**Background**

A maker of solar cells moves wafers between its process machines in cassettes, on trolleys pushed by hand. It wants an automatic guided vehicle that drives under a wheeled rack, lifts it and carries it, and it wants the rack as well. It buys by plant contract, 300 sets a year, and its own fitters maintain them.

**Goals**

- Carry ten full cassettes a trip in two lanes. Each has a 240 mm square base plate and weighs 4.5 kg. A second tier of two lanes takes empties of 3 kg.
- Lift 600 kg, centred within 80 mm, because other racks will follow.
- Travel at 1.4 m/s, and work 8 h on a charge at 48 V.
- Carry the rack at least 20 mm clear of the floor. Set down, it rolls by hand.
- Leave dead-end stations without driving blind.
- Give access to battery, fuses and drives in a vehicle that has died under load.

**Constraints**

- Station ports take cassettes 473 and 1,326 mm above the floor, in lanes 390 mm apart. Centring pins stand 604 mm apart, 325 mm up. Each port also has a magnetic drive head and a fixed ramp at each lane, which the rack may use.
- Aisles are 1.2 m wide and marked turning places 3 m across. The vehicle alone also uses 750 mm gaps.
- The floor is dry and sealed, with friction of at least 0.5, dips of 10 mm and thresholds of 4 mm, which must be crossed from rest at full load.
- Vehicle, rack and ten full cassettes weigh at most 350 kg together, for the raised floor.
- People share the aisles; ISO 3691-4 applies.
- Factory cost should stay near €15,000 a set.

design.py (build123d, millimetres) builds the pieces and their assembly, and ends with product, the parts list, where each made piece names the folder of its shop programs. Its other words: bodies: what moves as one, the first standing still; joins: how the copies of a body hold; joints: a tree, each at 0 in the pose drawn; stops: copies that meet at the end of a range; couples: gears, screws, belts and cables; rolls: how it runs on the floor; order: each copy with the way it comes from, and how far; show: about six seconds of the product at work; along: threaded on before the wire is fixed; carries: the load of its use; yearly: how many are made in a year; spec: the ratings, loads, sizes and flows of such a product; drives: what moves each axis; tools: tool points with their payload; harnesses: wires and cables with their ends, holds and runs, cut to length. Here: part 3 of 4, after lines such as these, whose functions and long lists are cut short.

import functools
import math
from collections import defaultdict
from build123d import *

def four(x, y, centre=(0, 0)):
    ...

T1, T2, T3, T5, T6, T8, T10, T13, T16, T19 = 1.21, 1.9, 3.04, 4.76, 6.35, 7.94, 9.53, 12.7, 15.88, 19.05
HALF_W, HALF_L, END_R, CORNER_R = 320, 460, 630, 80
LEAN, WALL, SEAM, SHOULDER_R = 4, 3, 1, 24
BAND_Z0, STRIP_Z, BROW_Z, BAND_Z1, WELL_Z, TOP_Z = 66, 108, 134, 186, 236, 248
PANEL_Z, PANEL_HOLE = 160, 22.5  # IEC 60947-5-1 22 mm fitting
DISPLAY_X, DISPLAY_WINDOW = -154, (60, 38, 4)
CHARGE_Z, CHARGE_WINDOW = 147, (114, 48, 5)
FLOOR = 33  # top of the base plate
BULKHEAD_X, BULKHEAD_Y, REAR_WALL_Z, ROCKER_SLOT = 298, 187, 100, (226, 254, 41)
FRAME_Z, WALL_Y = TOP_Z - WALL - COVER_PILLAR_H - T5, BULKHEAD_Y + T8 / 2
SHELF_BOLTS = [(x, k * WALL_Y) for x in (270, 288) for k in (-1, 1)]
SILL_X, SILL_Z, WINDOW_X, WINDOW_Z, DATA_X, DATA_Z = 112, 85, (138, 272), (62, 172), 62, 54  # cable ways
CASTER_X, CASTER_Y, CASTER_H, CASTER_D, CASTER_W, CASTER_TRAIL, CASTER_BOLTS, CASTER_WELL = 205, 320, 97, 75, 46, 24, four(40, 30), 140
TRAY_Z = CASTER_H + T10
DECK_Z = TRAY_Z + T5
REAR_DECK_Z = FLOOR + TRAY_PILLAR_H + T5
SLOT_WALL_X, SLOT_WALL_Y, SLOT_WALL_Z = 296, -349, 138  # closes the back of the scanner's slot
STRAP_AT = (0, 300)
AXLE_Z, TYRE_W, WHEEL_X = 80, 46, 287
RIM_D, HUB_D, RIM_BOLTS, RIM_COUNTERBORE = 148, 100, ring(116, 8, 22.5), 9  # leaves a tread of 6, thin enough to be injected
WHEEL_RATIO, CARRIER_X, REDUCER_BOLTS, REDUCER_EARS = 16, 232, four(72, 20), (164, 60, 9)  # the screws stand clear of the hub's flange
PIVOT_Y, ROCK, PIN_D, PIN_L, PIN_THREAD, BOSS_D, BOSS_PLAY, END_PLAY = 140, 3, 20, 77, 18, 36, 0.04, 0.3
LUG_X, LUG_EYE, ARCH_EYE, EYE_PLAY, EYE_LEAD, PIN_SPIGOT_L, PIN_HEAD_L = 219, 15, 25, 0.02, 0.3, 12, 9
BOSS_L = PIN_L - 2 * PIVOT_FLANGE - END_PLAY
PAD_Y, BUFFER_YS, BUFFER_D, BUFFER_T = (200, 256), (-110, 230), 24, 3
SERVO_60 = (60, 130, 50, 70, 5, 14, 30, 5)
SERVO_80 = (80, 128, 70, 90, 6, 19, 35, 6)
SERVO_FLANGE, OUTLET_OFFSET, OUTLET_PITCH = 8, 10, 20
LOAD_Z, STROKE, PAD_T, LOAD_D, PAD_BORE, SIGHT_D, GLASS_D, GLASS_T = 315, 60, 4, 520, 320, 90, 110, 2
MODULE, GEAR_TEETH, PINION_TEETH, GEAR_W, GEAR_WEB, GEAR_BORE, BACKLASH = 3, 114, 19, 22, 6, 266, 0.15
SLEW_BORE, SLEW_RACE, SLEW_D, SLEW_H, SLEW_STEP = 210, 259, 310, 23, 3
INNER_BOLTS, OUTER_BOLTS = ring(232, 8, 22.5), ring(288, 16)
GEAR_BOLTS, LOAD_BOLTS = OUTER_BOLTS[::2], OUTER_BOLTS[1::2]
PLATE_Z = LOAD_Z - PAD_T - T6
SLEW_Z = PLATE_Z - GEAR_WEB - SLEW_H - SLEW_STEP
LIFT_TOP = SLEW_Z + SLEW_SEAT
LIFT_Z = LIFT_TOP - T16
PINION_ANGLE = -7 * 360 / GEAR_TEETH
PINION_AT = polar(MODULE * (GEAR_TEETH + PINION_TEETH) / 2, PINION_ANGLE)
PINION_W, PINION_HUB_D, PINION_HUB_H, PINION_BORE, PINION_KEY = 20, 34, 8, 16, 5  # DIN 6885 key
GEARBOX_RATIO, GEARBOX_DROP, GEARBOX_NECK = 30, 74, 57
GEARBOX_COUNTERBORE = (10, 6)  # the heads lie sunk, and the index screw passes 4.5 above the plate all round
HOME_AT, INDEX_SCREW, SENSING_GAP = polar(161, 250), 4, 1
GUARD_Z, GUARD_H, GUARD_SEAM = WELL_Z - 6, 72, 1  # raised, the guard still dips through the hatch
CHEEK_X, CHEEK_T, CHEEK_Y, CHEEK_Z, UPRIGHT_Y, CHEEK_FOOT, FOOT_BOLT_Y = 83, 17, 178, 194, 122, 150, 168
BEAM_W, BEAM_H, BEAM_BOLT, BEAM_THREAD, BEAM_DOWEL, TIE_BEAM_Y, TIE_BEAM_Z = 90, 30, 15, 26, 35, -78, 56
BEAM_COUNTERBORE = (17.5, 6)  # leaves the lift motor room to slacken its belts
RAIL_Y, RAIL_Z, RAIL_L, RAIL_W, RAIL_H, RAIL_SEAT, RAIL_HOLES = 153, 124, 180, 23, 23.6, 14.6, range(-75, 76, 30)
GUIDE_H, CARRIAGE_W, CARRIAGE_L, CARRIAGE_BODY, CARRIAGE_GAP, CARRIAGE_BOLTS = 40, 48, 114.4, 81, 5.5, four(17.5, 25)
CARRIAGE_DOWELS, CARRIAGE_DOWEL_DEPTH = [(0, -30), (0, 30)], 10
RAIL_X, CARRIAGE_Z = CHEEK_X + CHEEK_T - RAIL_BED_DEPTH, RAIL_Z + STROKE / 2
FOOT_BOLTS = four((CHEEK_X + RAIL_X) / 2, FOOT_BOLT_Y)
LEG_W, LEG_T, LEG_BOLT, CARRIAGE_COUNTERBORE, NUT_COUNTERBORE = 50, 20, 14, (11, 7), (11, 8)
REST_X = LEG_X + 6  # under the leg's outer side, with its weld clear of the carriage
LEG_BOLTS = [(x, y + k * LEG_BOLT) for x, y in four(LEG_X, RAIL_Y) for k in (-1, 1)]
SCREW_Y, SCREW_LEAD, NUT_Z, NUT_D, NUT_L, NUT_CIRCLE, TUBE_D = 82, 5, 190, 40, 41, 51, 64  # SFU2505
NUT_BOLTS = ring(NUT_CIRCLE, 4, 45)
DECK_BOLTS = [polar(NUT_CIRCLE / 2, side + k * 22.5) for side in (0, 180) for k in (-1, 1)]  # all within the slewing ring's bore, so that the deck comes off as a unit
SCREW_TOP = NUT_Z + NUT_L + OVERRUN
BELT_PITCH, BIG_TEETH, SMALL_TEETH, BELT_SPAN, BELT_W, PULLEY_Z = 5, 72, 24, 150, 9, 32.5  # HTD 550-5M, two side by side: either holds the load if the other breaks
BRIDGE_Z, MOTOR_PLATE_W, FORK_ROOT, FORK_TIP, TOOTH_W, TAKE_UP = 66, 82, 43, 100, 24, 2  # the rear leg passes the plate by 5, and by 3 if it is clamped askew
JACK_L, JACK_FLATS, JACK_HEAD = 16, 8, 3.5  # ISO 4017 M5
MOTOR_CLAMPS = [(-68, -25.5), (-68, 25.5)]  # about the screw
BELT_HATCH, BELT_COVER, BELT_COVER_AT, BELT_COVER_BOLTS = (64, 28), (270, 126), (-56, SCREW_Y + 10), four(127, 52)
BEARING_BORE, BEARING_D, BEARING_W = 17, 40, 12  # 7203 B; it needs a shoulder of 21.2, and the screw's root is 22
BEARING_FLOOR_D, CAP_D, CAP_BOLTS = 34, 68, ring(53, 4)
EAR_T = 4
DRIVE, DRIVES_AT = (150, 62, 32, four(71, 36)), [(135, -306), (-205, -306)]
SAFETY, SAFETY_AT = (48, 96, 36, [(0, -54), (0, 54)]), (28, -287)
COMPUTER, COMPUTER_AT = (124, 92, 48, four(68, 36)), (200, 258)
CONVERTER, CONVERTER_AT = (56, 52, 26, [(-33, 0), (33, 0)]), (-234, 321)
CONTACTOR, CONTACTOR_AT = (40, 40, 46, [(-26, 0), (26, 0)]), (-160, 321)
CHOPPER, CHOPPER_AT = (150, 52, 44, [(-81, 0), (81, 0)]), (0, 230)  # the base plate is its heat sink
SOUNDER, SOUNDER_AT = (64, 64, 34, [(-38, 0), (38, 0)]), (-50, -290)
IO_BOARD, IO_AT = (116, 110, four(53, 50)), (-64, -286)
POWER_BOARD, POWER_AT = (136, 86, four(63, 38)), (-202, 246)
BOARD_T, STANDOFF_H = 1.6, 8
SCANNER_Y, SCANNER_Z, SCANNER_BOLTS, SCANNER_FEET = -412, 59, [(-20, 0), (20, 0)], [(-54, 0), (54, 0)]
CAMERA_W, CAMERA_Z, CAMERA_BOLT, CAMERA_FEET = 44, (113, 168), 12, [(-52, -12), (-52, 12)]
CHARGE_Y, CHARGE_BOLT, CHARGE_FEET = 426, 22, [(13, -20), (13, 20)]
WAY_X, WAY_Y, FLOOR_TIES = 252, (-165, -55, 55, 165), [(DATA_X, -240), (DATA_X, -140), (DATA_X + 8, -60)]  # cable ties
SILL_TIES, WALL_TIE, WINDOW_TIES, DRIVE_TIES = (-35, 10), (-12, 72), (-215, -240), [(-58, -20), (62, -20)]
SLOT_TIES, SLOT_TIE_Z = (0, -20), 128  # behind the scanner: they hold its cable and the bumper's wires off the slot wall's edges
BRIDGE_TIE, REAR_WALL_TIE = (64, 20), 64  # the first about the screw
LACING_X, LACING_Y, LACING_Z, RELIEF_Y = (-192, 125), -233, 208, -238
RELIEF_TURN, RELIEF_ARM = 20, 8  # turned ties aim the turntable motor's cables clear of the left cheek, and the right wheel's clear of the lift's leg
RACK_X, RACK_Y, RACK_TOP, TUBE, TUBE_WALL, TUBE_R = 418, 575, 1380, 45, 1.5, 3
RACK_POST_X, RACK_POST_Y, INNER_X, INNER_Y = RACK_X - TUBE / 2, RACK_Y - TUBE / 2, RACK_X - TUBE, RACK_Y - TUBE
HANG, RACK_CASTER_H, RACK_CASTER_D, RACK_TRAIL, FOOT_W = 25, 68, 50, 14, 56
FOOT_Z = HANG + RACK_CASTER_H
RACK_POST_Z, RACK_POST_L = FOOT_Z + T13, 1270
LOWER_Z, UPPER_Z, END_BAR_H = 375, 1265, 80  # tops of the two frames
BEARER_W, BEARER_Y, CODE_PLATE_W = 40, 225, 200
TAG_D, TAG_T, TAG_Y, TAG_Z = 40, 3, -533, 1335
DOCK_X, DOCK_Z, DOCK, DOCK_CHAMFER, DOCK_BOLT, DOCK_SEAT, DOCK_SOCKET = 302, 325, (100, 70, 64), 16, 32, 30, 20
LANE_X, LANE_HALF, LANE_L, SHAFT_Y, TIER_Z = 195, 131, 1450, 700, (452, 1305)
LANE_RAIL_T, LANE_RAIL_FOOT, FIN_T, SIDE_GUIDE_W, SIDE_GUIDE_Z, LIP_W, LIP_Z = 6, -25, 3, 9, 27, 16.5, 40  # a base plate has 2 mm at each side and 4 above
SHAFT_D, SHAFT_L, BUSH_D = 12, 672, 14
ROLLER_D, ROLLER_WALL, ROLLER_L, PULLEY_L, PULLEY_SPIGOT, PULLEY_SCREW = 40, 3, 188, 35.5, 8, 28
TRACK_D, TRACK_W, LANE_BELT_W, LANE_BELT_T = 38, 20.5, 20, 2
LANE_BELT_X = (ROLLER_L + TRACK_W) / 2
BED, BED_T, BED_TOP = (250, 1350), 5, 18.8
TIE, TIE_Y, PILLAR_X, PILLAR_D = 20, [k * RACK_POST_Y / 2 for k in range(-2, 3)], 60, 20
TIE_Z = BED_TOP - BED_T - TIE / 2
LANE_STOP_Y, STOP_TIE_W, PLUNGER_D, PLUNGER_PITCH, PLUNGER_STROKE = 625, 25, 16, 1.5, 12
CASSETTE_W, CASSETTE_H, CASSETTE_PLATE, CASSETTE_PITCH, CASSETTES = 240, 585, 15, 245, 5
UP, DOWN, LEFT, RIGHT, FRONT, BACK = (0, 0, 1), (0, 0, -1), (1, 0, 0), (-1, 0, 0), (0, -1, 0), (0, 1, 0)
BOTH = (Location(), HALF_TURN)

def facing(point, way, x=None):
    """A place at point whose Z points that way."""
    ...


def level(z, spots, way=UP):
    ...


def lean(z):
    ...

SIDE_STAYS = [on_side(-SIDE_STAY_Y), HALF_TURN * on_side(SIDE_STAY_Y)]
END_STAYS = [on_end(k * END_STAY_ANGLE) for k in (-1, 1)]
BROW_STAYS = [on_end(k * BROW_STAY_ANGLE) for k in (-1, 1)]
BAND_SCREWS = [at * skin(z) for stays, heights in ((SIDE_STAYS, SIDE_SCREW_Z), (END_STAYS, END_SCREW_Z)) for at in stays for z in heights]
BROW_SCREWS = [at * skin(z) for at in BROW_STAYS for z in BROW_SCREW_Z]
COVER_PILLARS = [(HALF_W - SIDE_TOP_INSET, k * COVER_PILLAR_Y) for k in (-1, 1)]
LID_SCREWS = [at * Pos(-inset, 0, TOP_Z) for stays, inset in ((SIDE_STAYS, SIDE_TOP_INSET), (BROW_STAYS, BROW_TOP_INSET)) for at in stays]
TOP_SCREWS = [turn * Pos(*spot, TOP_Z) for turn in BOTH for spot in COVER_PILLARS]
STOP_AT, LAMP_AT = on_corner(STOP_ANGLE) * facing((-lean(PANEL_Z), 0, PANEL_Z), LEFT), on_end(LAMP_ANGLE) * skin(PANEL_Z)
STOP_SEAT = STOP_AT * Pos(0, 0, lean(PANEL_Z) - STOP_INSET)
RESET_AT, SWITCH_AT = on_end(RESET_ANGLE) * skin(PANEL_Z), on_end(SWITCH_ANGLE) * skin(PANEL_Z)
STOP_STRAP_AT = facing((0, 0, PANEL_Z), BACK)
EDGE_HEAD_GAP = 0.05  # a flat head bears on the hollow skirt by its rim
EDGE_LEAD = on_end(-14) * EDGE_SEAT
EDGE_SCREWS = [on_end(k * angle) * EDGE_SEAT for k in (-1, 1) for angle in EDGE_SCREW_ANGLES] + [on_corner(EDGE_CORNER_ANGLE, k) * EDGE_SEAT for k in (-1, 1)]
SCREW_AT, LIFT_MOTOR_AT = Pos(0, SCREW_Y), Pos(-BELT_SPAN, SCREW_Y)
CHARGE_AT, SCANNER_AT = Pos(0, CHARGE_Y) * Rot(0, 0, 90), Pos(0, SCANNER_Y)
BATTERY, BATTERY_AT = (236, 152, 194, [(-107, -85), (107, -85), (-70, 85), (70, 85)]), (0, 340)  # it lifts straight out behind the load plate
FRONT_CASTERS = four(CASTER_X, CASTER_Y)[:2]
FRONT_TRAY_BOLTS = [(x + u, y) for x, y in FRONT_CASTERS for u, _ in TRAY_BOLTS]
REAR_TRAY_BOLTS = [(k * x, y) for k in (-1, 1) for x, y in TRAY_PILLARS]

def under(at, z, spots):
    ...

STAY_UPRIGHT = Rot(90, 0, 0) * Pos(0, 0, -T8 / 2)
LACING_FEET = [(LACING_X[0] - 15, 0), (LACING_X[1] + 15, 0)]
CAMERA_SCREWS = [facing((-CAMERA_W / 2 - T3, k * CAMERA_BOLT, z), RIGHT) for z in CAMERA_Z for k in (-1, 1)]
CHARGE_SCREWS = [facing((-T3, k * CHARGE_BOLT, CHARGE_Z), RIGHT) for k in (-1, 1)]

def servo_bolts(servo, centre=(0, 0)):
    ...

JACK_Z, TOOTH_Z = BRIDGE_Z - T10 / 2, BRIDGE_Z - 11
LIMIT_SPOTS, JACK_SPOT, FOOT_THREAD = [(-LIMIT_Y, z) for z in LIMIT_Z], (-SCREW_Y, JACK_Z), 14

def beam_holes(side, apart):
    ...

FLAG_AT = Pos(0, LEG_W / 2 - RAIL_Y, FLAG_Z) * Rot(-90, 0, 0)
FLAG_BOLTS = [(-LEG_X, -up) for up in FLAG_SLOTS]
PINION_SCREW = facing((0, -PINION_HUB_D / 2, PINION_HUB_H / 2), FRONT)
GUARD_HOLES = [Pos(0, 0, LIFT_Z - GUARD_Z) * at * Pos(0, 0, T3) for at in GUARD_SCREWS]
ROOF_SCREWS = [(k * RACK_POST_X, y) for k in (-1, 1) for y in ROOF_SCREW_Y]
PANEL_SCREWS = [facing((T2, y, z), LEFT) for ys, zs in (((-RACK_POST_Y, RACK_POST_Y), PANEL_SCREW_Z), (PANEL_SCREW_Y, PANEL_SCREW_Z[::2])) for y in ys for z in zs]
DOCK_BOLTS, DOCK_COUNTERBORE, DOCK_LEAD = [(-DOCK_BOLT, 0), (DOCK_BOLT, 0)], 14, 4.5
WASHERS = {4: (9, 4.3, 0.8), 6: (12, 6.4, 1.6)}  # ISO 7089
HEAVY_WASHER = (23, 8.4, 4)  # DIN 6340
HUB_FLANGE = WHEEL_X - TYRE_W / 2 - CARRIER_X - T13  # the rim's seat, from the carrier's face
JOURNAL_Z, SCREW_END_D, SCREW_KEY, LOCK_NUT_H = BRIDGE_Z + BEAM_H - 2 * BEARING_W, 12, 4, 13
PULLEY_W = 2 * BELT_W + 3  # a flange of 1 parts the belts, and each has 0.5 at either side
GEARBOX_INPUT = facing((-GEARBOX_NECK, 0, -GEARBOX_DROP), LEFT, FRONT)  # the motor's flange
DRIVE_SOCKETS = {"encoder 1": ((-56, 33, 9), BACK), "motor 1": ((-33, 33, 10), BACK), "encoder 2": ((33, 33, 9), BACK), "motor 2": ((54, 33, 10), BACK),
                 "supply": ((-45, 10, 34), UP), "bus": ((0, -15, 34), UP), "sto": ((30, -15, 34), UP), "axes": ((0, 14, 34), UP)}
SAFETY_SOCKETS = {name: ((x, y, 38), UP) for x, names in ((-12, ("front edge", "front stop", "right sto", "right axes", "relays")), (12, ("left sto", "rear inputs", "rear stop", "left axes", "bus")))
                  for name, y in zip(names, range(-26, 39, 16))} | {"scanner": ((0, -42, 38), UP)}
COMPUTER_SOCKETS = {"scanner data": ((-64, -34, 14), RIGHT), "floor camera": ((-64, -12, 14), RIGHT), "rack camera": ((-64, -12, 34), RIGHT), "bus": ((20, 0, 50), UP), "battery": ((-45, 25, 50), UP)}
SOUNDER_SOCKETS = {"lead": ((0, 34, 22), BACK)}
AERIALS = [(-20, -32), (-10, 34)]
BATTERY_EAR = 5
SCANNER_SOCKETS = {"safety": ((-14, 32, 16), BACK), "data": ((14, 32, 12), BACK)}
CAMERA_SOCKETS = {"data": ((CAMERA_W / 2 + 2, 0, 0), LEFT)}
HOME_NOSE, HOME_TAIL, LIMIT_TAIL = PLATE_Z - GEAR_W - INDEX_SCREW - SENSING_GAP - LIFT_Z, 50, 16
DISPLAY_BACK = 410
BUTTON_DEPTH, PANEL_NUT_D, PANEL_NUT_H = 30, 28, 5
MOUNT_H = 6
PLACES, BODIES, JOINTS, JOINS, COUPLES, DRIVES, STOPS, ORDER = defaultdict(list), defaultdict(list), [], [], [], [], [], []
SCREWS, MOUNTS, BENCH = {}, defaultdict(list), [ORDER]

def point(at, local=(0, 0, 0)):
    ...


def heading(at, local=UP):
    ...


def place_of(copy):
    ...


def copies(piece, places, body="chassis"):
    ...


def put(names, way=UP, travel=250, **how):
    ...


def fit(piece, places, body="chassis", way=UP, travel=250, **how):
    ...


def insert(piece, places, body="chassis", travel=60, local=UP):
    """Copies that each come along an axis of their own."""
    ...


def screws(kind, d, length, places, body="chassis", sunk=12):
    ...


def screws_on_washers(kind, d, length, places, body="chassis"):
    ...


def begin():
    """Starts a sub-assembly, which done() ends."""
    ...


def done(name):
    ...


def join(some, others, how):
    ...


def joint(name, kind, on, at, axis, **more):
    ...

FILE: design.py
def tie_mounts(host, places, **how):
    mounts = fit("Tie mount", places, **how)
    join(mounts, [host], "glue")
    MOUNTS[host] += mounts


def cased(piece, case, spots, z):
    fit(piece, level(z, spots))
    screws("Cap", 4, 8, [p for at in spots for p in under(Pos(at), z + EAR_T, case[3])])


def caster(name, parts, at, on, height, d, trail):
    axle = at * facing((0, trail, d / 2 - height), LEFT)
    put(copies(parts[0], [at], on) + copies(parts[1], [at], f"{name} swivel") + copies(parts[2], [axle], f"{name} wheel"), DOWN, 120)
    joint(f"{name} swivel", "hinge", on, point(at), UP)
    joint(f"{name} wheel", "hinge", f"{name} swivel", point(axle), LEFT)


# Chassis weldment: MIG fillets, stitched; afterwards the four pivot eyes are drilled and reamed on one line, in one jig
def lengthwise(x, t):
    """Places for a plate of thickness t on the left and on the right, x from the middle, its X toward the rear."""
    return [facing((start, 0, 0), LEFT) for start in (x, -x - t)]


base = fit("Base plate", [Pos(0, 0, FLOOR - T8)])
bulkheads = [fit(piece, [end * facing((0, -BULKHEAD_Y, 0), FRONT)])[0] for piece, end in zip(("Bulkhead", "Rear bulkhead"), BOTH)]
lugs = fit("Pivot lug", lengthwise(LUG_X - T13, T13))
bridges = fit("Caster bridge", level(0, FRONT_CASTERS))
arches = fit("Wheel arch", lengthwise(BULKHEAD_X, T5))
join(fit("Slot wall", [facing((0, SLOT_WALL_Y, (TRAY_Z + SLOT_WALL_Z) / 2), FRONT)]), bridges, "weld")
side_stays, end_stays = (fit(piece, [end * at * STAY_UPRIGHT for end in BOTH for at in places]) for piece, places in (("Side stay", SIDE_STAYS), ("End stay", END_STAYS)))
brow_stays, rear_stays = (fit(piece, [end * at * STAY_UPRIGHT for at in BROW_STAYS]) for piece, end in zip(("Brow stay", "Rear stay"), BOTH))
for name, bridge in zip(brow_stays, bridges):
    join([name], [bridge], "weld")
for name, *pair in zip(fit("Stop strap", [end * STOP_STRAP_AT for end in BOTH]), side_stays[1::2], (brow_stays[0], rear_stays[0])):
    join([name], pair, "weld")
rests = fit("Lift rest", level(FLOOR, four(REST_X, RAIL_Y)))
skirts = fit("Skirt", list(BOTH), way=DOWN, travel=60)
join(bulkheads + lugs + bridges + arches + side_stays + end_stays + rear_stays + rests + skirts, base, "weld")
join(arches, bulkheads, "weld")
join(lugs, bulkheads[1:], "weld")

for end, skirt in zip(BOTH, skirts):
    join(insert("Grommet", [end * EDGE_LEAD], travel=15), [skirt], "glue")
    put(copies("Bumper rail", [end]) + copies("Bumper", [end]), heading(end, FRONT))
    for places, reach in ((EDGE_SCREWS[:-2], 12), (EDGE_SCREWS[-2:], 170)):  # the corners are reached under the caster bridges
        screws("Cap", 4, 8, [end * at * Pos(0, 0, T3 + EDGE_HEAD_GAP) for at in places], sunk=reach)
fit("Drag strap", [Pos(*STRAP_AT, FLOOR - T8) * Rot(0, 0, 90)], way=DOWN, travel=40)
screws("Button", 5, 8, level(FLOOR - T8 - 2, [STRAP_AT], DOWN))

# Rockers, wheels and casters
for side, k, turn, leads, web in zip(("left", "right"), (1, -1), BOTH, BOTH[::-1], lengthwise(CARRIER_X, T13)):
    rocker, wheel, rotor = f"{side} rocker", f"{side} wheel", f"{side} rotor"
    axle = turn * facing((CARRIER_X, 0, AXLE_Z), LEFT)
    face, outward, inward = axle * Pos(0, 0, T13), heading(axle), heading(axle, DOWN)
    pin = facing((k * LUG_X, PIVOT_Y, AXLE_Z), outward)
    boss = pin * Pos(0, 0, (PIN_L - BOSS_L) / 2)
    begin()
    arm = fit("Rocker", [web * Pos(0, AXLE_Z)], rocker)
    tube = fit("Pivot boss", [boss], rocker, outward)
    join(tube + fit("Caster pad", [Pos(k * CASTER_X, CASTER_Y, CASTER_H + T13 / 2) * Rot(0, 90 - 90 * k, 0) * Pos(0, 0, -T13 / 2)], rocker), arm, "weld")
    join(insert("Pivot bush", [boss, boss * facing((0, 0, BOSS_L), DOWN)], rocker, local=DOWN), tube, "press")
    unit = done(f"{side} rocker unit")
    buffers = fit("Rocker buffer", level(FLOOR, [(k * (CARRIER_X + T13 / 2), y) for y in BUFFER_YS]))
    join(buffers, base, "glue")
    put(unit, path=[[0, 0, 20], [0, -20, 0], [0, 0, 240]])
    fit("Pivot pin", [pin], way=outward, travel=130)
    keeper = pin * facing((0, 0, -T13), DOWN)
    insert("Heavy washer M8", [keeper], travel=20)
    screws("Cap", 8, 20, [keeper * Pos(0, 0, HEAVY_WASHER[2])])  # 25 N m
    begin()
    _, hub, sun = put(copies("Reducer housing", [face], rocker) + copies("Reducer hub", [face], wheel) + copies("Reducer sun", [face], rotor), outward, 100)
    motor = put(copies("Servo 400 W", [axle * leads], rocker) + copies("Rotor 400 W", [axle], rotor), inward, 60)
    screws("Cap", 5, 20, [axle * p for p in level(-SERVO_FLANGE, servo_bolts(SERVO_60), DOWN)], rocker, SERVO_60[1])
    gearmotor = done(f"{side} gearmotor")
    put(gearmotor, outward, 240)  # it comes out the same way, through the wheel arch, with the lift left in place
    screws("Cap", 8, 20, under(face, REDUCER_EARS[2], REDUCER_BOLTS), rocker)
    seat = face * Pos(0, 0, HUB_FLANGE)
    begin()
    rim = fit("Rim", [seat], wheel)
    join(fit("Tyre", [seat], wheel, in_place="poured"), rim, "overmould")
    put(done(f"{side} tyred rim"), outward, 100)
    screws("Cap", 5, 45, under(seat, TYRE_W - RIM_COUNTERBORE, RIM_BOLTS), wheel)
    fit("Cable shelf", [turn * Pos(0, 0, FRAME_Z)])
    screws_on_washers("Button", 4, 12, under(turn, FRAME_Z + T5, SHELF_BOLTS))
    fit("Cover pillar", under(turn, FRAME_Z + T5, COVER_PILLARS), travel=30)
    joint(rocker, "hinge", "chassis", point(pin, (0, 0, PIN_L / 2)), LEFT, range=[-ROCK, ROCK], holds_by="load")  # the floor sets it; a wheel drops only over a dip
    joint(wheel, "hinge", rocker, point(turn, (WHEEL_X, 0, AXLE_Z)), LEFT)
    joint(rotor, "hinge", rocker, point(axle), LEFT)
    STOPS += [{"joint": rocker, "at": at, "between": [*arm, buffer]} for at, buffer in zip((ROCK, -ROCK), buffers)]
    COUPLES.append({"follows": rotor, "drive": wheel, "ratio": -WHEEL_RATIO, "between": [sun, hub], "unit": True})
    DRIVES.append({"joint": wheel, "by": motor, "rated": 18, "peak": 54, "speed": 3000 * 6 / WHEEL_RATIO, "brake": True})  # 1.27 N m x 16 x 0.9
for k, (at, on) in enumerate(zip(level(CASTER_H, four(CASTER_X, CASTER_Y)), ("chassis", "chassis", "right rocker", "left rocker")), 1):
    caster(f"caster {k}", ("Caster plate", "Caster fork", "Caster wheel"), at, on, CASTER_H, CASTER_D, CASTER_TRAIL)
    screws("Cap", 8, 12, [at * p for p in level(-4, CASTER_BOLTS, DOWN)], on)
tie_mounts("Base plate-1", level(FLOOR, FLOOR_TIES))

# Lift unit, built and run in on the bench
CHEEKS = [turn * facing((CHEEK_X, 0, 0), LEFT) for turn in BOTH]
RAILS = [at * Pos(k * RAIL_Y, RAIL_Z, RAIL_X - CHEEK_X) for at in CHEEKS for k in (-1, 1)]
CARRIAGES = [at * Pos(0, CARRIAGE_Z - RAIL_Z) for at in RAILS]
LIFT_MOTOR = LIFT_MOTOR_AT * facing((0, 0, BRIDGE_Z), DOWN, FRONT)
begin()
cheeks = fit("Left cheek", CHEEKS[:1])
fit("Screw bridge", [SCREW_AT * Pos(0, 0, BRIDGE_Z)], way=RIGHT)
fit("Tie beam", [Pos(0, TIE_BEAM_Y, TIE_BEAM_Z)], way=RIGHT)
cheeks = cheeks + fit("Right cheek", CHEEKS[1:], way=RIGHT)

for name, at, k in zip(cheeks, CHEEKS, (1, -1)):
    join(insert("Dowel", under(at, CHEEK_T, beam_holes(k, BEAM_DOWEL))), [name], "press")
    screws("Cap", 10, 35, under(at, CHEEK_T - BEAM_COUNTERBORE[1], beam_holes(k, BEAM_BOLT)))
insert("Guide rail", RAILS)  # each is pushed against its datum edge
screws("Cap", 6, 25, [at * Pos(0, z, RAIL_SEAT) for at in RAILS for z in RAIL_HOLES[:-1]])
fit("Carriage", CARRIAGES, "lift")
LEGS = [at * Pos(0, 0, GUIDE_H) for at in CARRIAGES]
for name, at in zip(insert("Lift leg", LEGS, "lift"), LEGS):
    join(insert("Dowel", under(at, LEG_T, CARRIAGE_DOWELS), "lift"), [name], "press")
screws("Cap", 6, 20, [p for at in CARRIAGES for p in under(at, GUIDE_H + LEG_T - CARRIAGE_COUNTERBORE[1], CARRIAGE_BOLTS)], "lift")
fit("Limit flag", [FLAG_AT], "lift", BACK, 40)
screws_on_washers("Button", 4, 12, under(FLAG_AT, T3, FLAG_BOLTS), "lift")
insert("Limit switch", under(CHEEKS[1], 0, LIMIT_SPOTS), travel=40, local=DOWN)
insert("Jack screw", [facing((FORK_ROOT - BELT_SPAN + JACK_HEAD, SCREW_Y, JACK_Z), RIGHT)], travel=30)  # an 8 mm spanner reaches its head through the hatch, between the belts' strands
for k in range(2):
    at = [SCREW_AT * Pos(0, 0, JOURNAL_Z + k * BEARING_W)]
    put(copies("Bearing outer ring", at) + copies("Bearing inner ring", at, "lift screw"))
fit("Bearing cap", [SCREW_AT * Pos(0, 0, BRIDGE_Z + BEAM_H)])
screws("Cap", 6, 20, under(SCREW_AT, BRIDGE_Z + BEAM_H + T8, CAP_BOLTS))
begin()
ball_screw = put(copies("Ball screw", [SCREW_AT], "lift screw") + copies("Ball nut", [SCREW_AT * Pos(0, 0, NUT_Z)], "lift"))
fit("Nut tube", [SCREW_AT * Pos(0, 0, NUT_Z)], "lift")
screws("Cap", 6, 20, [SCREW_AT * p for p in level(NUT_Z - 10, NUT_BOLTS, DOWN)], "lift")
spindle = done("spindle")
put(spindle)
fit("Lock nut", [SCREW_AT * Pos(0, 0, JOURNAL_Z - LOCK_NUT_H)], "lift screw", DOWN)
big = fit("Screw pulley", [SCREW_AT * Pos(0, 0, PULLEY_Z)], "lift screw", DOWN)
screws("Set", 5, 12, [SCREW_AT * facing((0, 0.01 - SCREW_END_D / 2 - 12, PULLEY_Z + PULLEY_W / 2), FRONT)], "lift screw")
fit("End stop", [SCREW_AT * Pos(0, 0, SCREW_TOP)], "lift screw")
screws("Countersunk", 8, 20, [SCREW_AT * Pos(0, 0, SCREW_TOP + T8)], "lift screw")
begin()
fit("Motor plate", [LIFT_MOTOR_AT * Pos(0, 0, BRIDGE_Z - T10)])
lift_motor = put(copies("Servo 750 W", [LIFT_MOTOR]) + copies("Rotor 750 W", [LIFT_MOTOR_AT * facing((0, 0, BRIDGE_Z), DOWN)], "lift rotor"))
screws("Cap", 6, 16, under(LIFT_MOTOR_AT, BRIDGE_Z + SERVO_FLANGE, servo_bolts(SERVO_80)), sunk=SERVO_80[1])
small = fit("Motor pulley", [LIFT_MOTOR_AT * Pos(0, 0, PULLEY_Z)], "lift rotor", DOWN)
screws("Set", 5, 6, [LIFT_MOTOR_AT * facing((0, 0.01 - SERVO_80[5] / 2 - 6, PULLEY_Z + PULLEY_W / 2), FRONT)], "lift rotor")
motor_unit = done("lift motor unit")
put(motor_unit, RIGHT, 120)
screws_on_washers("Cap", 6, 20, [SCREW_AT * p for p in level(BRIDGE_Z - T10, MOTOR_CLAMPS, DOWN)])
belt = fit("Toothed belt", [SCREW_AT * Pos(0, 0, PULLEY_Z + PULLEY_W / 2 + k * (BELT_W + 2) / 2) for k in (1, -1)], in_place="wound")  # endless; they are slipped on slack from below, and together pull 125 N under the rated load
lift_unit = done("lift unit")
put(lift_unit)
screws("Countersunk", 6, 20, level(FLOOR - T8, FOOT_BOLTS, DOWN))  # a foot that stands clear of the weldment is shimmed first
fit("Belt cover", [Pos(*BELT_COVER_AT, FLOOR - T8 - T1)], way=DOWN, travel=40)
screws("Button", 4, 8, [Pos(BELT_COVER_AT) * p for p in level(FLOOR - T8 - T1, BELT_COVER_BOLTS, DOWN)])
joint("lift", "slide", "chassis", (0, 0, LIFT_Z), UP, range=[-STROKE, 0])
joint("lift screw", "hinge", "chassis", point(SCREW_AT, (0, 0, JOURNAL_Z + BEARING_W)), UP)
joint("lift rotor", "hinge", "chassis", point(LIFT_MOTOR), UP)
COUPLES += [{"follows": "lift screw", "drive": "lift", "ratio": -360 / SCREW_LEAD, "between": ball_screw, "unit": True},
            {"follows": "lift rotor", "drive": "lift screw", "between": small + big, "belt": belt[0]}]
DRIVES.append({"joint": "lift", "by": lift_motor, "rated": 7800, "peak": 10000, "speed": 20, "brake": True})  # 2.39 N m x 3 on a lead of 5, at 87%; the drive limits peak and speed

# Sensors and trays
begin()
fit("Camera bracket", [Location()])
fit("Code camera", [facing((0, 0, CAMERA_Z[0]), DOWN), Pos(0, 0, CAMERA_Z[1])], way=LEFT)
screws("Cap", 4, 8, CAMERA_SCREWS)
cameras = done("cameras")
put(cameras)
screws("Cap", 5, 10, level(FLOOR + T3, CAMERA_FEET))
tie_mounts("Slot wall-1", [facing((x, SLOT_WALL_Y - T3, SLOT_TIE_Z), FRONT) for x in SLOT_TIES])
begin()
fit("Scanner bracket", [SCANNER_AT])
fit("Laser scanner", [SCANNER_AT * Pos(0, 0, SCANNER_Z)])
screws("Cap", 4, 8, [SCANNER_AT * p for p in level(SCANNER_Z - T3, SCANNER_BOLTS, DOWN)])
scanner = done("scanner")
put(scanner)
screws("Cap", 5, 10, under(SCANNER_AT, FLOOR + T3, SCANNER_FEET))
fit("Charge bracket", [CHARGE_AT])
screws("Cap", 5, 10, under(CHARGE_AT, FLOOR + T3, CHARGE_FEET))
fit("Charging contacts", [CHARGE_AT * Pos(0, 0, CHARGE_Z)])
screws("Cap", 5, 10, [CHARGE_AT * p for p in CHARGE_SCREWS])
cased("Sounder", SOUNDER, [SOUNDER_AT], FLOOR)
cased("Brake chopper", CHOPPER, [CHOPPER_AT], FLOOR)
tie_mounts("Screw bridge-1", under(SCREW_AT, BRIDGE_Z + BEAM_H, [BRIDGE_TIE]))
tie_mounts("Bulkhead-1", [*level(SILL_Z, [(x, -WALL_Y) for x in SILL_TIES]), facing((WALL_TIE[0], -BULKHEAD_Y - T8, WALL_TIE[1]), FRONT)])
tie_mounts("Bulkhead-1", level(WINDOW_Z[1], [(x, -WALL_Y) for x in WINDOW_TIES], DOWN), path=[[0, 0, -5], [0, -25, 0], [0, 0, 120]])
tie_mounts("Rear bulkhead-1", level(REAR_WALL_Z, [(REAR_WALL_TIE, WALL_Y)]))
for k, turn in enumerate(BOTH, 1):
    tie_mounts(f"Cable shelf-{k}", under(turn, FRAME_Z + T5, [(WAY_X, y) for y in WAY_Y]))
fit("Control tray", [Pos(0, 0, TRAY_Z)])
fit("Tray pillar", level(FLOOR, REAR_TRAY_BOLTS), travel=30)
for piece in ("Power tray", "Computer tray"):
    fit(piece, [Pos(0, 0, REAR_DECK_Z - T5)])
screws("Countersunk", 5, 10, level(DECK_Z, FRONT_TRAY_BOLTS) + level(REAR_DECK_Z, REAR_TRAY_BOLTS))
for piece, case, spots, z in (("Servo drive", DRIVE, DRIVES_AT, DECK_Z), ("Safety controller", SAFETY, [SAFETY_AT], DECK_Z), ("Computer", COMPUTER, [COMPUTER_AT], REAR_DECK_Z),
                              ("Converter", CONVERTER, [CONVERTER_AT], REAR_DECK_Z), ("Contactor", CONTACTOR, [CONTACTOR_AT], REAR_DECK_Z)):
    cased(piece, case, spots, z)
for k, (at, spot) in enumerate(zip(DRIVES_AT, DRIVE_TIES), 1):
    tie_mounts(f"Servo drive-{k}", [Pos(at) * facing((*spot, DECK_Z + DRIVE[2]), UP, BACK)])
RELIEVED = {(k, f"{plug} {channel}"): turn for k, channel, turn in ((1, 1, RELIEF_TURN), (1, 2, 0), (2, 2, RELIEF_TURN)) for plug in ("motor", "encoder")}  # the drives' plugs whose cables move
tie_mounts("Control tray-1", [Pos(DRIVES_AT[k - 1][0] + DRIVE_SOCKETS[plug][0][0], RELIEF_Y - RELIEF_ARM, DECK_Z) * Rot(0, 0, turn) * Pos(0, RELIEF_ARM)
                              for (k, plug), turn in RELIEVED.items()])
fit("Aerial", under(Pos(COMPUTER_AT), REAR_DECK_Z + COMPUTER[2], AERIALS), travel=100)
for piece, board, at, z in (("Power board", POWER_BOARD, POWER_AT, REAR_DECK_Z), ("IO board", IO_BOARD, IO_AT, DECK_Z)):
    fit("Standoff", under(Pos(at), z, board[2]), travel=30)
    fit(piece, [Pos(*at, z + STANDOFF_H)])
    screws("Cap", 3, 6, under(Pos(at), z + STANDOFF_H + BOARD_T, board[2]))
fit("Lacing bar", [Pos(0, LACING_Y)])
lacing_screws = screws("Cap", 4, 8, under(Pos(0, LACING_Y), DECK_Z + T3, LACING_FEET))

# Lift plate and turntable
GEARBOX = Pos(*PINION_AT, LIFT_Z)
PINION = GEARBOX * Rot(0, 0, PINION_ANGLE)
begin()
fit("Lift plate", [Pos(0, 0, LIFT_Z)], "lift")
_, output, coupling = put(copies("Gearbox housing", [GEARBOX], "lift") + copies("Gearbox output", [PINION], "pinion") + copies("Gearbox input", [GEARBOX * GEARBOX_INPUT], "turn rotor"), DOWN)
screws("Cap", 5, 20, under(GEARBOX, T16 - GEARBOX_COUNTERBORE[1], servo_bolts(SERVO_60)), "lift")
turn_motor = put(copies("Servo 400 W", [GEARBOX * GEARBOX_INPUT], "lift") + copies("Rotor 400 W", [GEARBOX * GEARBOX_INPUT], "turn rotor"), RIGHT)
screws("Cap", 5, 16, [GEARBOX * GEARBOX_INPUT * p for p in level(-SERVO_FLANGE, servo_bolts(SERVO_60), DOWN)], "lift", SERVO_60[1])
fit("Home switch", [Pos(*HOME_AT, LIFT_Z)], "lift", DOWN)
fit("Gear guard", [Pos(0, 0, GUARD_Z)], "lift")
screws("Countersunk", 3, 8, [Pos(0, 0, GUARD_Z) * at for at in GUARD_HOLES], "lift")
deck = done("lift deck")
put(deck)
screws("Cap", 10, 35, level(LIFT_TOP, LEG_BOLTS), "lift")  # 70 N m
screws("Cap", 6, 20, under(SCREW_AT, LIFT_TOP - NUT_COUNTERBORE[1], DECK_BOLTS), "lift")  # tightened last, with the lift run down, so that the nut has found the screw's line
pinion = fit("Pinion", [PINION * Pos(0, 0, T16 + 1)], "pinion")
screws("Set", 4, 8, [PINION * Pos(0, 0, T16 + 1) * PINION_SCREW * Pos(0, 0, 8 - (PINION_HUB_D - PINION_BORE) / 2 - 0.01)], "pinion")
put(copies("Slewing inner ring", [Pos(0, 0, SLEW_Z)], "lift") + copies("Slewing outer ring", [Pos(0, 0, SLEW_Z)], "turntable"))
screws("Cap", 6, 35, level(SLEW_Z + SLEW_H, INNER_BOLTS), "lift")
begin()
gear = fit("Ring gear", [Pos(0, 0, PLATE_Z - GEAR_W)], "turntable")
screws("Cap", INDEX_SCREW, 8, level(PLATE_Z - GEAR_W, [HOME_AT], DOWN), "turntable")
marked_gear = done("marked gear")
put(marked_gear)
screws("Countersunk", 6, 20, level(PLATE_Z, GEAR_BOLTS), "turntable")
joint("turntable", "hinge", "lift", (0, 0, SLEW_Z + SLEW_H / 2), UP)
joint("pinion", "hinge", "lift", point(GEARBOX), UP)
joint("turn rotor", "hinge", "lift", point(GEARBOX * GEARBOX_INPUT), LEFT)
COUPLES += [{"follows": "pinion", "drive": "turntable", "ratio": -GEAR_TEETH / PINION_TEETH, "between": pinion + gear},
            {"follows": "turn rotor", "drive": "pinion", "ratio": GEARBOX_RATIO, "between": [coupling, output], "unit": True}]
DRIVES.append({"joint": "turntable", "by": turn_motor, "rated": 150, "peak": 400, "speed": 100, "brake": True})  # 1.27 N m x 180, limited by the gearbox

# Covers, load plate and battery
for end in BOTH:
    fit("Side cover", [end], way=heading(end, FRONT), travel=420)
    screws_on_washers("Button", 4, 10, [end * p for p in BAND_SCREWS])


def hollow(radius):
    """How far behind the face of a curved cover a panel nut comes to bear."""
    r = radius - lean(PANEL_Z) - WALL
    return WALL + r - math.sqrt(r ** 2 - (PANEL_NUT_D / 2) ** 2)


for end, piece in zip(BOTH, ("Brow", "Rear panel")):
    begin()
    panel = fit(piece, [end])
    for fitting, at in [("Lamp", LAMP_AT)] + [("Reset button", RESET_AT)] * (piece != "Brow"):
        insert(fitting, [end * at])
        insert("Panel nut", [end * at * Pos(0, 0, -hollow(END_R) - PANEL_NUT_H)], local=DOWN)
    if piece == "Brow":
        join(fit("Display", [end], way=FRONT), panel, "glue")
    else:
        insert("Main switch", [end * SWITCH_AT * Pos(0, 0, -hollow(END_R))], local=DOWN)
        insert("Panel nut", [end * SWITCH_AT])
    unit = done(piece.lower())
    put(unit, heading(end, FRONT))
    screws_on_washers("Button", 4, 10, [end * p for p in BROW_SCREWS])
    insert("Stop button", [end * STOP_SEAT])
    stop_nuts = insert("Panel nut", [end * STOP_SEAT * Pos(0, 0, -T3 - PANEL_NUT_H)], travel=35, local=DOWN)
begin()
top_cover = fit("Top cover", [Location()])
join(fit("Hatch wiper", [Pos(0, 0, WELL_Z)]) + insert("Lid seal", list(BOTH), local=FRONT), top_cover, "glue")
middle = done("middle of the top")
put(middle)
screws_on_washers("Button", 4, 10, TOP_SCREWS)
load_plate = fit("Load plate", [Pos(0, 0, PLATE_Z)], "turntable")
screws("Countersunk", 6, 25, level(PLATE_Z + T6, LOAD_BOLTS), "turntable")
for piece in ("Sight glass", "Load pad"):
    join(fit(piece, [Pos(0, 0, PLATE_Z + T6)], "turntable"), load_plate, "glue")
fit("Battery", [Pos(*BATTERY_AT, FLOOR)], travel=320)
battery_screws = screws("Cap", 6, 12, under(Pos(BATTERY_AT), FLOOR + BATTERY_EAR, BATTERY[3]), sunk=BATTERY[2])
fit("Lid", list(BOTH))
screws_on_washers("Button", 4, 10, [end * p for end in BOTH for p in LID_SCREWS])

# Rack frame, welded in a jig
begin()
SIDE_RAILS = [turn * Pos(RACK_POST_X, 0, -TUBE / 2) * Rot(0, 0, 90) for turn in BOTH]
CORNERS = four(RACK_POST_X, RACK_POST_Y)
code_plate = fit("Code plate", [Pos(0, 0, LOWER_Z - TUBE)], "rack")
bearers = fit("Bearer", level((LOAD_Z + LOWER_Z) / 2, [(0, -BEARER_Y), (0, BEARER_Y)]), "rack")
side_bearers = fit("Side bearer", [Pos(k * BEARER_Y, 0, (LOAD_Z + LOWER_Z) / 2) * Rot(0, 0, 90) for k in (-1, 1)], "rack")
lower_rails = fit("Lower rail", [Pos(0, 0, LOWER_Z) * at for at in SIDE_RAILS], "rack")
posts = insert("Rack post", [facing((x, y, RACK_POST_Z + RACK_POST_L / 2), LEFT if x > 0 else RIGHT, UP) for x, y in CORNERS], "rack")
end_bars = insert("End bar", [end * Pos(0, -RACK_POST_Y, LOWER_Z - END_BAR_H / 2) for end in BOTH], "rack", local=FRONT)
upper_rails = fit("Upper rail", [Pos(0, 0, UPPER_Z) * at for at in SIDE_RAILS], "rack")
top_bars = fit("Top bar", level(UPPER_Z - TUBE / 2, [(0, y) for y in (-RACK_POST_Y, RACK_POST_Y, 0)]), "rack")
feet = fit("Foot plate", level(FOOT_Z, CORNERS), "rack", DOWN)
join(bearers, code_plate + side_bearers + lower_rails, "weld")
join(top_bars[2:], upper_rails, "weld")
for post, foot, (x, y) in zip(posts, feet, CORNERS):
    join([foot, lower_rails[x < 0], upper_rails[x < 0], end_bars[y > 0], top_bars[y > 0]], [post], "weld")
DOCKS = [end * facing((k * DOCK_X, -RACK_Y, DOCK_Z), FRONT) for end in BOTH for k in (-1, 1)]
for bar, pair in zip(end_bars, (DOCKS[:2], DOCKS[2:])):
    join(insert("Dock boss", [p for at in pair for p in under(at, -TUBE, DOCK_BOLTS)], "rack"), [bar], "weld")
PILLAR_XS = [i * LANE_X + j * PILLAR_X for i, j in four(1, 1)]
for piece, z, bars in (("Tall pillar", LOWER_Z, end_bars), ("Short pillar", UPPER_Z, top_bars)):
    for bar, y in zip(bars, (-RACK_POST_Y, RACK_POST_Y)):
        join(fit(piece, level(z, [(x, y) for x in PILLAR_XS]), "rack"), [bar], "weld")
for k, at in enumerate(level(FOOT_Z, CORNERS), 1):
    caster(f"rack caster {k}", ("Rack caster stem", "Rack caster fork", "Rack caster wheel"), at, "rack", RACK_CASTER_H, RACK_CASTER_D, RACK_TRAIL)
fit("Roof", [Pos(0, 0, UPPER_Z)], "rack")
insert("Sheet screw", level(UPPER_Z + T1, ROOF_SCREWS), "rack")
insert("Docking block", DOCKS, "rack")
screws_on_washers("Cap", 6, 45, [p for at in DOCKS for p in under(at, DOCK_SEAT, DOCK_BOLTS)], "rack")

# Two tiers of two lanes, each built from the middle outward so that the endless belts slip on
LANE_BELTS, LANE_STOPS, BED_BOLTS = {}, {}, [(k * PILLAR_X, y) for k in (-1, 1) for y in TIE_Y[1:-1]]
for tier, z in zip(("lower", "upper"), TIER_Z):
    shafts = {f"{tier} {name} shaft": Pos(0, y, z) for name, y in (("front", -SHAFT_Y), ("rear", SHAFT_Y))}
    begin()
    for body, at in shafts.items():
        fit("Lane shaft", [at * facing((0, 0, 0), LEFT)], body)
        fit("Coupling wheel", [at * facing((0, 0, 0), LEFT, UP)], body, LEFT, 400)
        screws("Set", 5, 12, [at * Pos(0, 0, SHAFT_D / 2 + 12)], body)
        joint(body, "hinge", "rack", point(at), LEFT)
    for k in (1, -1):
        outward, inward, lane = (k, 0, 0), (-k, 0, 0), Pos(k * LANE_X, 0, z)
        ties = [lane * Pos(0, y, TIE_Z) for y in (*TIE_Y, -LANE_STOP_Y, LANE_STOP_Y)]

        def lane_rail(way):
            rail = fit("Lane rail", [lane * Pos(way[0] * LANE_HALF, 0) * Rot(0, 0, -90 * way[0])], "rack")
            join(insert("Lane bush", [lane * facing((way[0] * LANE_HALF, y, 0), way) for y in (-SHAFT_Y, SHAFT_Y)], "rack", local=DOWN), rail, "press")

        def lane_pulleys(way):
            names = []
            for body, at in shafts.items():
                seat = at * facing((k * LANE_X + way[0] * ROLLER_L / 2, 0, 0), way, DOWN)
                names += fit("Lane pulley", [seat], body, outward, 350)
                screws("Set", 5, 12, [seat * facing((SHAFT_D / 2 + 12, 0, PULLEY_SCREW), LEFT)], body)
            return names

        begin()
        lane_rail(inward)
        fit("Lane tie", ties[:-2], "rack", outward)
        fit("Stop tie", ties[-2:], "rack", outward)
        screws("Cap", 6, 20, [at * facing((-k * (LANE_HALF + LANE_RAIL_T), 0, 0), inward) for at in ties], "rack")
        fit("Lane bed", [lane * Pos(0, 0, BED_TOP - BED_T)], "rack", outward, 300)
        screws("Countersunk", 6, 35, under(lane, BED_TOP, BED_BOLTS), "rack")
        insert("Washer M6", [lane * p for p in level(TIE_Z - TIE / 2, BED_BOLTS, DOWN)], "rack")
        insert("Nut M6", [lane * p for p in level(TIE_Z - TIE / 2 - WASHERS[6][2], BED_BOLTS, DOWN)], "rack")
        for end, at in zip(("front", "rear"), ties[-2:]):
            name, seat = f"{tier} {end} stop {(3 - k) // 2}", at * Pos(0, 0, -TIE / 2)
            LANE_STOPS[tier, end, k] = plunger = put(copies("Stop body", [seat], "rack") + copies("Stop pin", [seat], name), DOWN, 60)
            joint(name, "slide", "rack", point(seat), UP, range=[-PLUNGER_STROKE, 0], holds_by=plunger)
        frame = done(f"{tier} lane frame {(3 - k) // 2}")
        put(frame, outward, 350)
        pulleys = lane_pulleys(inward)
        for body, at in shafts.items():
            fit("Lane roller", [at * facing((k * (LANE_X - ROLLER_L / 2), 0, 0), outward)], body, outward, 350)
        lane_pulleys(outward)
        LANE_BELTS[tier, k] = [fit("Lane belt", [lane * facing((j * k * LANE_BELT_X, SHAFT_Y, 0), LEFT)], "rack", outward, 350)[0] for j in (-1, 1)]
        begin()
        lane_rail(outward)
        outer_rail = done(f"{tier} outer rail {(3 - k) // 2}")
        put(outer_rail, outward, 60)
        screws("Button", 6, 20, [at * facing((k * (LANE_HALF + LANE_RAIL_T), 0, 0), outward) for at in ties], "rack")
    COUPLES.append({"follows": f"{tier} rear shaft", "drive": f"{tier} front shaft", "between": pulleys[::-1], "belt": LANE_BELTS[tier, -1][0]})  # all four belts drive it
    lanes = done(f"{tier} tier")
    put(lanes, path=[[0, 0, 40], [0, -LANE_L, 0]])
    screws("Countersunk", 6, 35, level(z + BED_TOP, [(x, y) for x in PILLAR_XS for y in (-RACK_POST_Y, RACK_POST_Y)]), "rack")
PANELS = [turn * Pos(RACK_X, 0) for turn in BOTH]
side_panels = insert("Side panel", PANELS, "rack", local=LEFT)
join(insert("Rack tag", [facing((-RACK_X - T2, TAG_Y, TAG_Z), RIGHT)], "rack"), side_panels[1:], "glue")
insert("Sheet screw", [at * p for at in PANELS for p in PANEL_SCREWS], "rack")
rack = done("rack")
put(rack, travel=350)
joint("rack", "slide", "turntable", (0, 0, LOAD_Z), UP, range=[0, STROKE - HANG], lifts_off=True)

for k in (1, -1):
    for row in range(CASSETTES):
        at = Pos(k * LANE_X, CASSETTE_PITCH * ((CASSETTES - 1) / 2 - row), TIER_Z[0] + TRACK_D / 2 + LANE_BELT_T)
        load = put(copies("Cassette", [at], "rack") + copies("Wafers", [at * Pos(0, 0, CASSETTE_PLATE)], "rack"), FRONT, LANE_L)
        ORDER[-1]["aside"] = {LANE_STOPS["lower", "front", k][1]: [0, 0, -PLUNGER_STROKE]}
        join(load[:1], LANE_BELTS["lower", k], "rests")  # it rides off on the belts when a station turns them


# ---------------------------------------------------------------- wiring
#
# Rail         Source                                               Feeds
# 48 V, 40 A   battery and its fuse, main switch, power board J1    contactor (J2); converter (J5) and precharge relay K1 (F3 5 A)
# 48 V bus     contactor; precharged by K1 and R1, bled by R2       drive 1 (F1 25 A, J3); drive 2 (F2 25 A, J4); brake chopper (F4 25 A, J6)
# 24 V, 5 A    converter, IO board J1                               computer and safety controller (F1 3 A); drive logic and brakes (F2 3 A);
#                                                                   switches, lamps, sounder, display and 3.3 V (F3 1 A)
#
# Load or sensor                         Driver or input                  Cable
# turntable motor 11 A, encoder, brake   drive 1, channel 1               Turntable motor, Turntable feedback
# left motor 11 A, encoder, brake        drive 1, channel 2               Left motor, Left feedback
# lift motor 19 A, encoder, brake        drive 2, channel 1               Lift motor, Lift feedback
# right motor 11 A, encoder, brake       drive 2, channel 2               Right motor, Right feedback
# lift limits, turntable home            IO board J7, J8, J9              Lift down, Lift up, Home
# front stop, front bumper, scanner      safety controller                Front stop, Front bumper, Scanner safety
# rear stop, rear bumper, reset          safety controller                Signal trunk, Rear bumper
# contactor coil and mirror contact, K1  safety controller                Power trunk
# torque-off inputs, scanner's field set safety controller                Torque off 1 and 2, Scanner safety
# speed and place of all four axes       safety controller                Axes 1 and 2
# cameras, scanner data, battery data    computer                         Floor camera, Rack camera, Scanner data, Battery data
# display, lamps, sounder                IO board J6, J10, J11, J12       Display, Front lamp, Power trunk, Sounder
#
# The motors' amps are phase currents. From the bus, at its rating, a 400 W axis draws 10 A and the lift (720 rpm, 180 W) 6 A: 20 A for drive 1,
# 16 A for drive 2 and 39 A from the pack with everything running. Both wheels at peak torque reach 62 A for under a second, which fuses and pack pass.
# Silicone wire bears 65 A in AWG8 and 35 A in AWG12. What the pack can't take of a stop (950 J) or of lowering (380 J) goes into the chopper.
#
# The safety controller picks one of the scanner's 32 field sets by wheel speed, lift height and the turntable's angle and speed, over five complementary pairs:
#   1 to 3    lift down: to 0.3 m/s, 300 ahead and 700 wide, which passes between the rack's posts; to 0.8 m/s, 950 ahead; to 1.57 m/s, 2,000 ahead
#   4 to 6    rack lengthwise, 1,050 wide: to 0.1 m/s, as far as the ends of the lanes, for docking; to 0.8 m/s, 950 ahead; to 1.57 m/s, 2,000 ahead
#   7 to 9    rack crosswise, 1,650 wide: the same three speeds
#   10 to 27  turning on the spot: out to R1,000 (the lanes sweep R797), one set for each 10 degrees of a half turn, after which the rack looks the same
#   28        turning under a still rack: out to R580, short of the rack's posts (R648) and the station (725); the body sweeps R494
# Sets 4 to 27 leave out the rack's posts and their shadows: 10 to 27 the arc that each post runs through in those 10 degrees, and 2 more each way.
# Nothing scans behind, so the controller also limits motion (ISO 3691-4):
#   Safe direction: with the lift up the vehicle cannot reverse. It leaves a station by turning half round under the rack, and goes nose first.
#   Safe speed: wheels and turntable together swing the rack over the floor at RACK_SWING at most, 0.28 m/s at the lanes' corners, with lamps and
#   sounder on, and only in marked turning places with 500 mm clear all round. Under a still rack the body turns at 11 degrees a second, 0.095 m/s at its tail.
#   With the lift down it backs onto the charger at 0.1 m/s, bumper first.
# A stop button or the scanner ramps the drives down at 1 m/s2. A bumper stops them at the drives' limit of 1.5 m/s2: 6 mm from 0.1 m/s.
# Then their torque goes off, the brakes drop, and contactor and K1 open. A reset needs the contactor's mirror contact closed.
# The battery keeps the charging contacts dead until the vehicle has docked.

RACK_SWING, FIELD_PAIRS = 20, "ABCDE"  # degrees a second; the scanner's control inputs
CAN_PINS = ["GND", "CANH", "CANL"]
IO_PINS = {"J1": ["+24V", "GND"], "J2": ["CONTROL_24V", *CAN_PINS], "J3": ["CONTROL_24V", *CAN_PINS], "J4": ["DRIVES_24V", *CAN_PINS], "J5": ["DRIVES_24V", *CAN_PINS],
           "J6": ["IO_24V", "GND", "TX", "RX"], "J7": ["IO_24V", "GND", "DOWN"], "J8": ["IO_24V", "GND", "UP"], "J9": ["IO_24V", "GND", "HOME"],
           "J10": ["IO_24V", "FRONT_LAMP"], "J11": ["IO_24V", "REAR_LAMP"], "J12": ["IO_24V", "SOUNDER"]}
MAIN, HEAVY, MINUS_PLUS, PLUS_FIRST = "AWG8 silicone", "AWG12 silicone", ("black", "red"), ("red", "black", "yellow", "green")
SENSOR_CORES = ("brown", "blue", "black", "white", "grey", "pink", "violet", "orange", "red", "green", "yellow", "grey-pink", "red-blue", "white-green")
OPEN_BAY, DECK_ON, PANELS_ON, BATTERY_IN = lacing_screws[0], "@lift deck", stop_nuts[0], battery_screws[0]
HARNESSES = []


def socket(copy, table, name, by, **more):
    at = place_of(copy) * facing(*table[name])
    return {"on": copy, "by": by, "at": point(at), "out": heading(at), "row": heading(at, LEFT), "keyed": "coded and labelled", **more}


def terminal(copy, spot, way, by="lead", **more):
    at = place_of(copy) * facing(spot, way)
    return {"on": copy, "by": by, "at": point(at), "out": heading(at), "row": heading(at, LEFT), **more}


def header(board, ref):
    return {"board": f"{board} board-1", "ref": ref, "keyed": "labelled"}


def drive_socket(k, name, by):
    return socket(f"Servo drive-{k}", DRIVE_SOCKETS, name, by)


def safety_socket(name, pins):
    return socket("Safety controller-1", SAFETY_SOCKETS, name, f"pluggable 3.81 {pins}")


def behind(copy):
    return terminal(copy, (0, 0, -BUTTON_DEPTH), DOWN, "ferrule", pitch=4.5)


def edge_lead(k):
    return terminal(f"Bumper rail-{k}", point(EDGE_LEAD), heading(EDGE_LEAD), row=list(UP))


def contacts(name, count):
    return [f"{name}_{k + 1}" for k in range(count)]


def wires(nets, size, amps, colours=PLUS_FIRST, a="a", b="b", first=1):
    return [[net, f"{a}.{1 + k}", f"{b}.{first + k}", f"{size} {colour}", amps] for k, (net, colour) in enumerate(zip(nets, colours))]


def cable(kind, nets, amps, a="a", b="b"):
    return [{"kind": kind, "from": a, "to": b, "cores": [[net, str(k), str(k), colour, amps] for k, (net, colour) in enumerate(zip(nets, SENSOR_CORES), 1)]}]

def tie(host, k, d, aside=0):
    """A bundle of diameter d on one of the host's tie mounts."""
    at = place_of(MOUNTS[host][k])
    return {"tie": MOUNTS[host][k], "at": point(at, (aside, 0, MOUNT_H + d / 2)), "along": heading(at, BACK)}


def laced(x, d):
    return {"tie": "Lacing bar-1", "at": (x, LACING_Y, LACING_Z + d / 2), "along": LEFT}


def relief(k, plug, d, length):
    """The tie behind a drive's plug, and the free length from it to the plug."""
    return [tie("Control tray-1", list(RELIEVED).index((k, plug)), d), length] if (k, plug) in RELIEVED else []


def link(name, after, a, b, way, cover=None, **parts):
    """A harness between two ends; way holds its free lengths, holds and the points that the fitter leads it by."""
    holds = {f"t{k}": step for k, step in enumerate(way) if isinstance(step, dict)}
    run = {"via": ["a", *(f"t{k}" if isinstance(step, dict) else step for k, step in enumerate(way)), "b"], **({"cover": cover} if cover else {})}
    HARNESSES.append({"name": name, "after": after, "ends": {"a": a, "b": b}, "holds": holds, "runs": [run], **parts})


# Motors: phases in a sleeve, serial encoder and brake in a screened cable
for name, copy, servo, k, channel, size, amps, after, phase_way, feedback_way in (
        ("Turntable", "Servo 400 W-3", SERVO_60, 1, 1, 16, 11, DECK_ON, [155, (58, -175, 152)], [155, (36, -175, 152)]),
        ("Left", "Servo 400 W-1", SERVO_60, 1, 2, 16, 11, OPEN_BAY, [235, (185, -140, 92)], [230, (170, -140, 106)]),
        ("Lift", "Servo 750 W-1", SERVO_80, 2, 1, 14, 19, OPEN_BAY, [245, (-168, -15, 144), (-195, -115, 146), tie("Bulkhead-1", 3, 9.4), 90], [255, (-180, -30, 160), (-220, -115, 152), tie("Bulkhead-1", 4, 5), 95]),
        ("Right", "Servo 400 W-2", SERVO_60, 2, 2, 16, 11, OPEN_BAY, [220, (-186, -145, 98)], [225, (-200, -140, 115)])):
    power, feedback = (terminal(copy, (servo[0] / 2 + 8, OUTLET_OFFSET, -z), LEFT) for z in (servo[0], servo[0] + OUTLET_PITCH))
    named = lambda *nets: [f"{name.upper()}_{net}" for net in nets]
    link(f"{name} motor", after, power, drive_socket(k, f"motor {channel}", "Mega-Fit 2x2"), phase_way + relief(k, f"motor {channel}", 7.5, 21), "sleeve",
         wires=wires(named("U", "V", "W", "FRAME"), f"AWG{size} silicone", amps, ("red", "white", "black", "green-yellow")))
    link(f"{name} feedback", after, feedback, drive_socket(k, f"encoder {channel}", "Micro-Fit 2x3"), feedback_way + relief(k, f"encoder {channel}", 5, 27),
         cables=cable("6x0.14 screened robot cable", named("5V", "0V", "DATA_P", "DATA_N", "BRAKE_P", "BRAKE_N"), 0.4))

# Proximity switches, sounder and Ethernet; the home switch's cable passes the control tray's edge in a sleeve
for name, ref, end, after, way in (("Lift down", "J7", terminal("Limit switch-1", (0, 0, -LIMIT_TAIL), DOWN), OPEN_BAY, [100, (-34, -145, 96), tie("Bulkhead-1", 0, 3.5, 2), 130, (-45, -213, 125), (-58, -218, 160)]),
                                   ("Lift up", "J8", terminal("Limit switch-2", (0, 0, -LIMIT_TAIL), DOWN), OPEN_BAY, [150, (-36, -116, 135), (-40, -150, 104), tie("Bulkhead-1", 0, 3.5, -2), 111, (-38, -211, 125), (-44, -216, 152)]),
                                   ("Home", "J9", terminal("Home switch-1", (4, 0, 4 - HOME_TAIL), LEFT), DECK_ON, [185, (5, -135, 160), tie("Bulkhead-1", 1, 3.5), 205, (10, -212, 130), (-60, -225, 175)])):
    link(name, after, end, header("IO", ref), way, "sleeve" if name == "Home" else None, cables=cable("3x0.14 robot cable", IO_PINS[ref], 0.02))
link("Sounder", OPEN_BAY, socket("Sounder-1", SOUNDER_SOCKETS, "lead", "lead"), header("IO", "J12"), [90, (-25, -215, 48), tie("Bulkhead-1", 2, 3.1), 120, (-20, -212, 145)], "twisted", wires=wires(IO_PINS["J12"], "AWG22", 0.13))
ETHERNET = [{"kind": "Cat6 slim patch cable", "d": 4, "from": "a", "to": "b", "amps": 0.1}]
FLOOR_HOLDS = [tie("Base plate-1", k, 4) for k in range(len(FLOOR_TIES))]
for name, end, way in (("Floor camera", socket("Code camera-1", CAMERA_SOCKETS, "data", "RJ45"), [125, (70, 30, 112), tie("Screw bridge-1", 0, 4), 90, tie("Rear bulkhead-1", 0, 4), 95]),
                       ("Rack camera", socket("Code camera-2", CAMERA_SOCKETS, "data", "RJ45"), [145, (70, 30, 150), tie("Screw bridge-1", 0, 4, -4.2), 90, tie("Rear bulkhead-1", 0, 4, -4.2), 110]),
                       ("Scanner data", socket("Laser scanner-1", SCANNER_SOCKETS, "data", "RJ45"),
                        [140, FLOOR_HOLDS[0], 110, (DATA_X, -WALL_Y, DATA_Z - 4), FLOOR_HOLDS[1], 85, FLOOR_HOLDS[2], 195, (74, 0, 70), (74, 42, 103), tie("Screw bridge-1", 0, 4, 4.2), 90, tie("Rear bulkhead-1", 0, 4, 4.2), 80])):
    link(name, OPEN_BAY, end, socket("Computer-1", COMPUTER_SOCKETS, name.lower(), "RJ45"), way, cables=ETHERNET)

# Front bay
link("Scanner safety", OPEN_BAY, socket("Laser scanner-1", SCANNER_SOCKETS, "safety", "lead"), socket("Safety controller-1", SAFETY_SOCKETS, "scanner", "Micro-Fit 2x7"), [70, tie("Slot wall-1", 0, 6.1), 130, (10, -350, 190)],
     cables=cable("14x0.14 cable", ["SCANNER_24V", "SCANNER_0V", "OSSD_1", "OSSD_2", *(net for pair in FIELD_PAIRS for net in contacts(f"FIELD_{pair}", 2))], 0.2))
for k, name, way in ((1, "left axes", [140, (90, -275, 205)]), (2, "right axes", [270, (-170, -285, 205), (-20, -270, 205)])):
    link(f"Axes {k}", OPEN_BAY, drive_socket(k, "axes", "RJ45"), socket("Safety controller-1", SAFETY_SOCKETS, name, "RJ45"), way, cables=ETHERNET)
for name, ref, end, way in (("Safety bus", "J3", safety_socket("bus", 4), [135, (-5, -268, 185), (28, -258, 190)]),
                            ("Drive bus 1", "J4", drive_socket(1, "bus", "Micro-Fit 2x2"), [130, (10, -345, 160), (45, -342, 156), tie("Servo drive-1", 0, 3.7), 80, (115, -330, 172)]),
                            ("Drive bus 2", "J5", drive_socket(2, "bus", "Micro-Fit 2x2"), [150, (-135, -305, 172), (-190, -308, 178)])):
    link(name, OPEN_BAY, header("IO", ref), end, way, "twisted", wires=wires(IO_PINS[ref], "AWG22", 1))
for k, name, way in ((1, "left sto", [160, (100, -314, 184)]), (2, "right sto", [190, (-10, -282, 180), tie("Servo drive-2", 0, 3.8), 38])):
    link(f"Torque off {k}", OPEN_BAY, safety_socket(name, 3), drive_socket(k, "sto", "Micro-Fit 3"), way, "yellow sleeve", wires=wires(contacts(f"STO{k}", 3), "AWG22", 0.05))
link("Front stop", PANELS_ON, behind("Stop button-1"), safety_socket("front stop", 4), [310, (-230, -335, 172), (-150, -338, 175), (-20, -300, 185)], "yellow sleeve", wires=wires(contacts("FRONT_STOP", 4), "AWG22", 0.05))
link("Front bumper", PANELS_ON, edge_lead(1), {**safety_socket("front edge", 2), "fitted_in_place": True}, [195, (-125, -395, 50), (-50, -365, 85), tie("Slot wall-1", 1, 3.1), 130, (-16, -352, 175), (4, -322, 195)], "twisted", wires=wires(contacts("FRONT_EDGE", 2), "AWG22", 0.01))
link("Front lamp", PANELS_ON, behind("Lamp-1"), header("IO", "J10"), [305, (205, -345, 155), (120, -346, 150), (0, -352, 155)], "twisted", wires=wires(IO_PINS["J10"], "AWG22", 0.02))
link("Display", PANELS_ON, terminal("Display-1", (DISPLAY_X, -DISPLAY_BACK, PANEL_Z), BACK, "JST XH 4"), header("IO", "J6"), [115], "twisted", wires=wires(IO_PINS["J6"], "AWG24", 0.05))
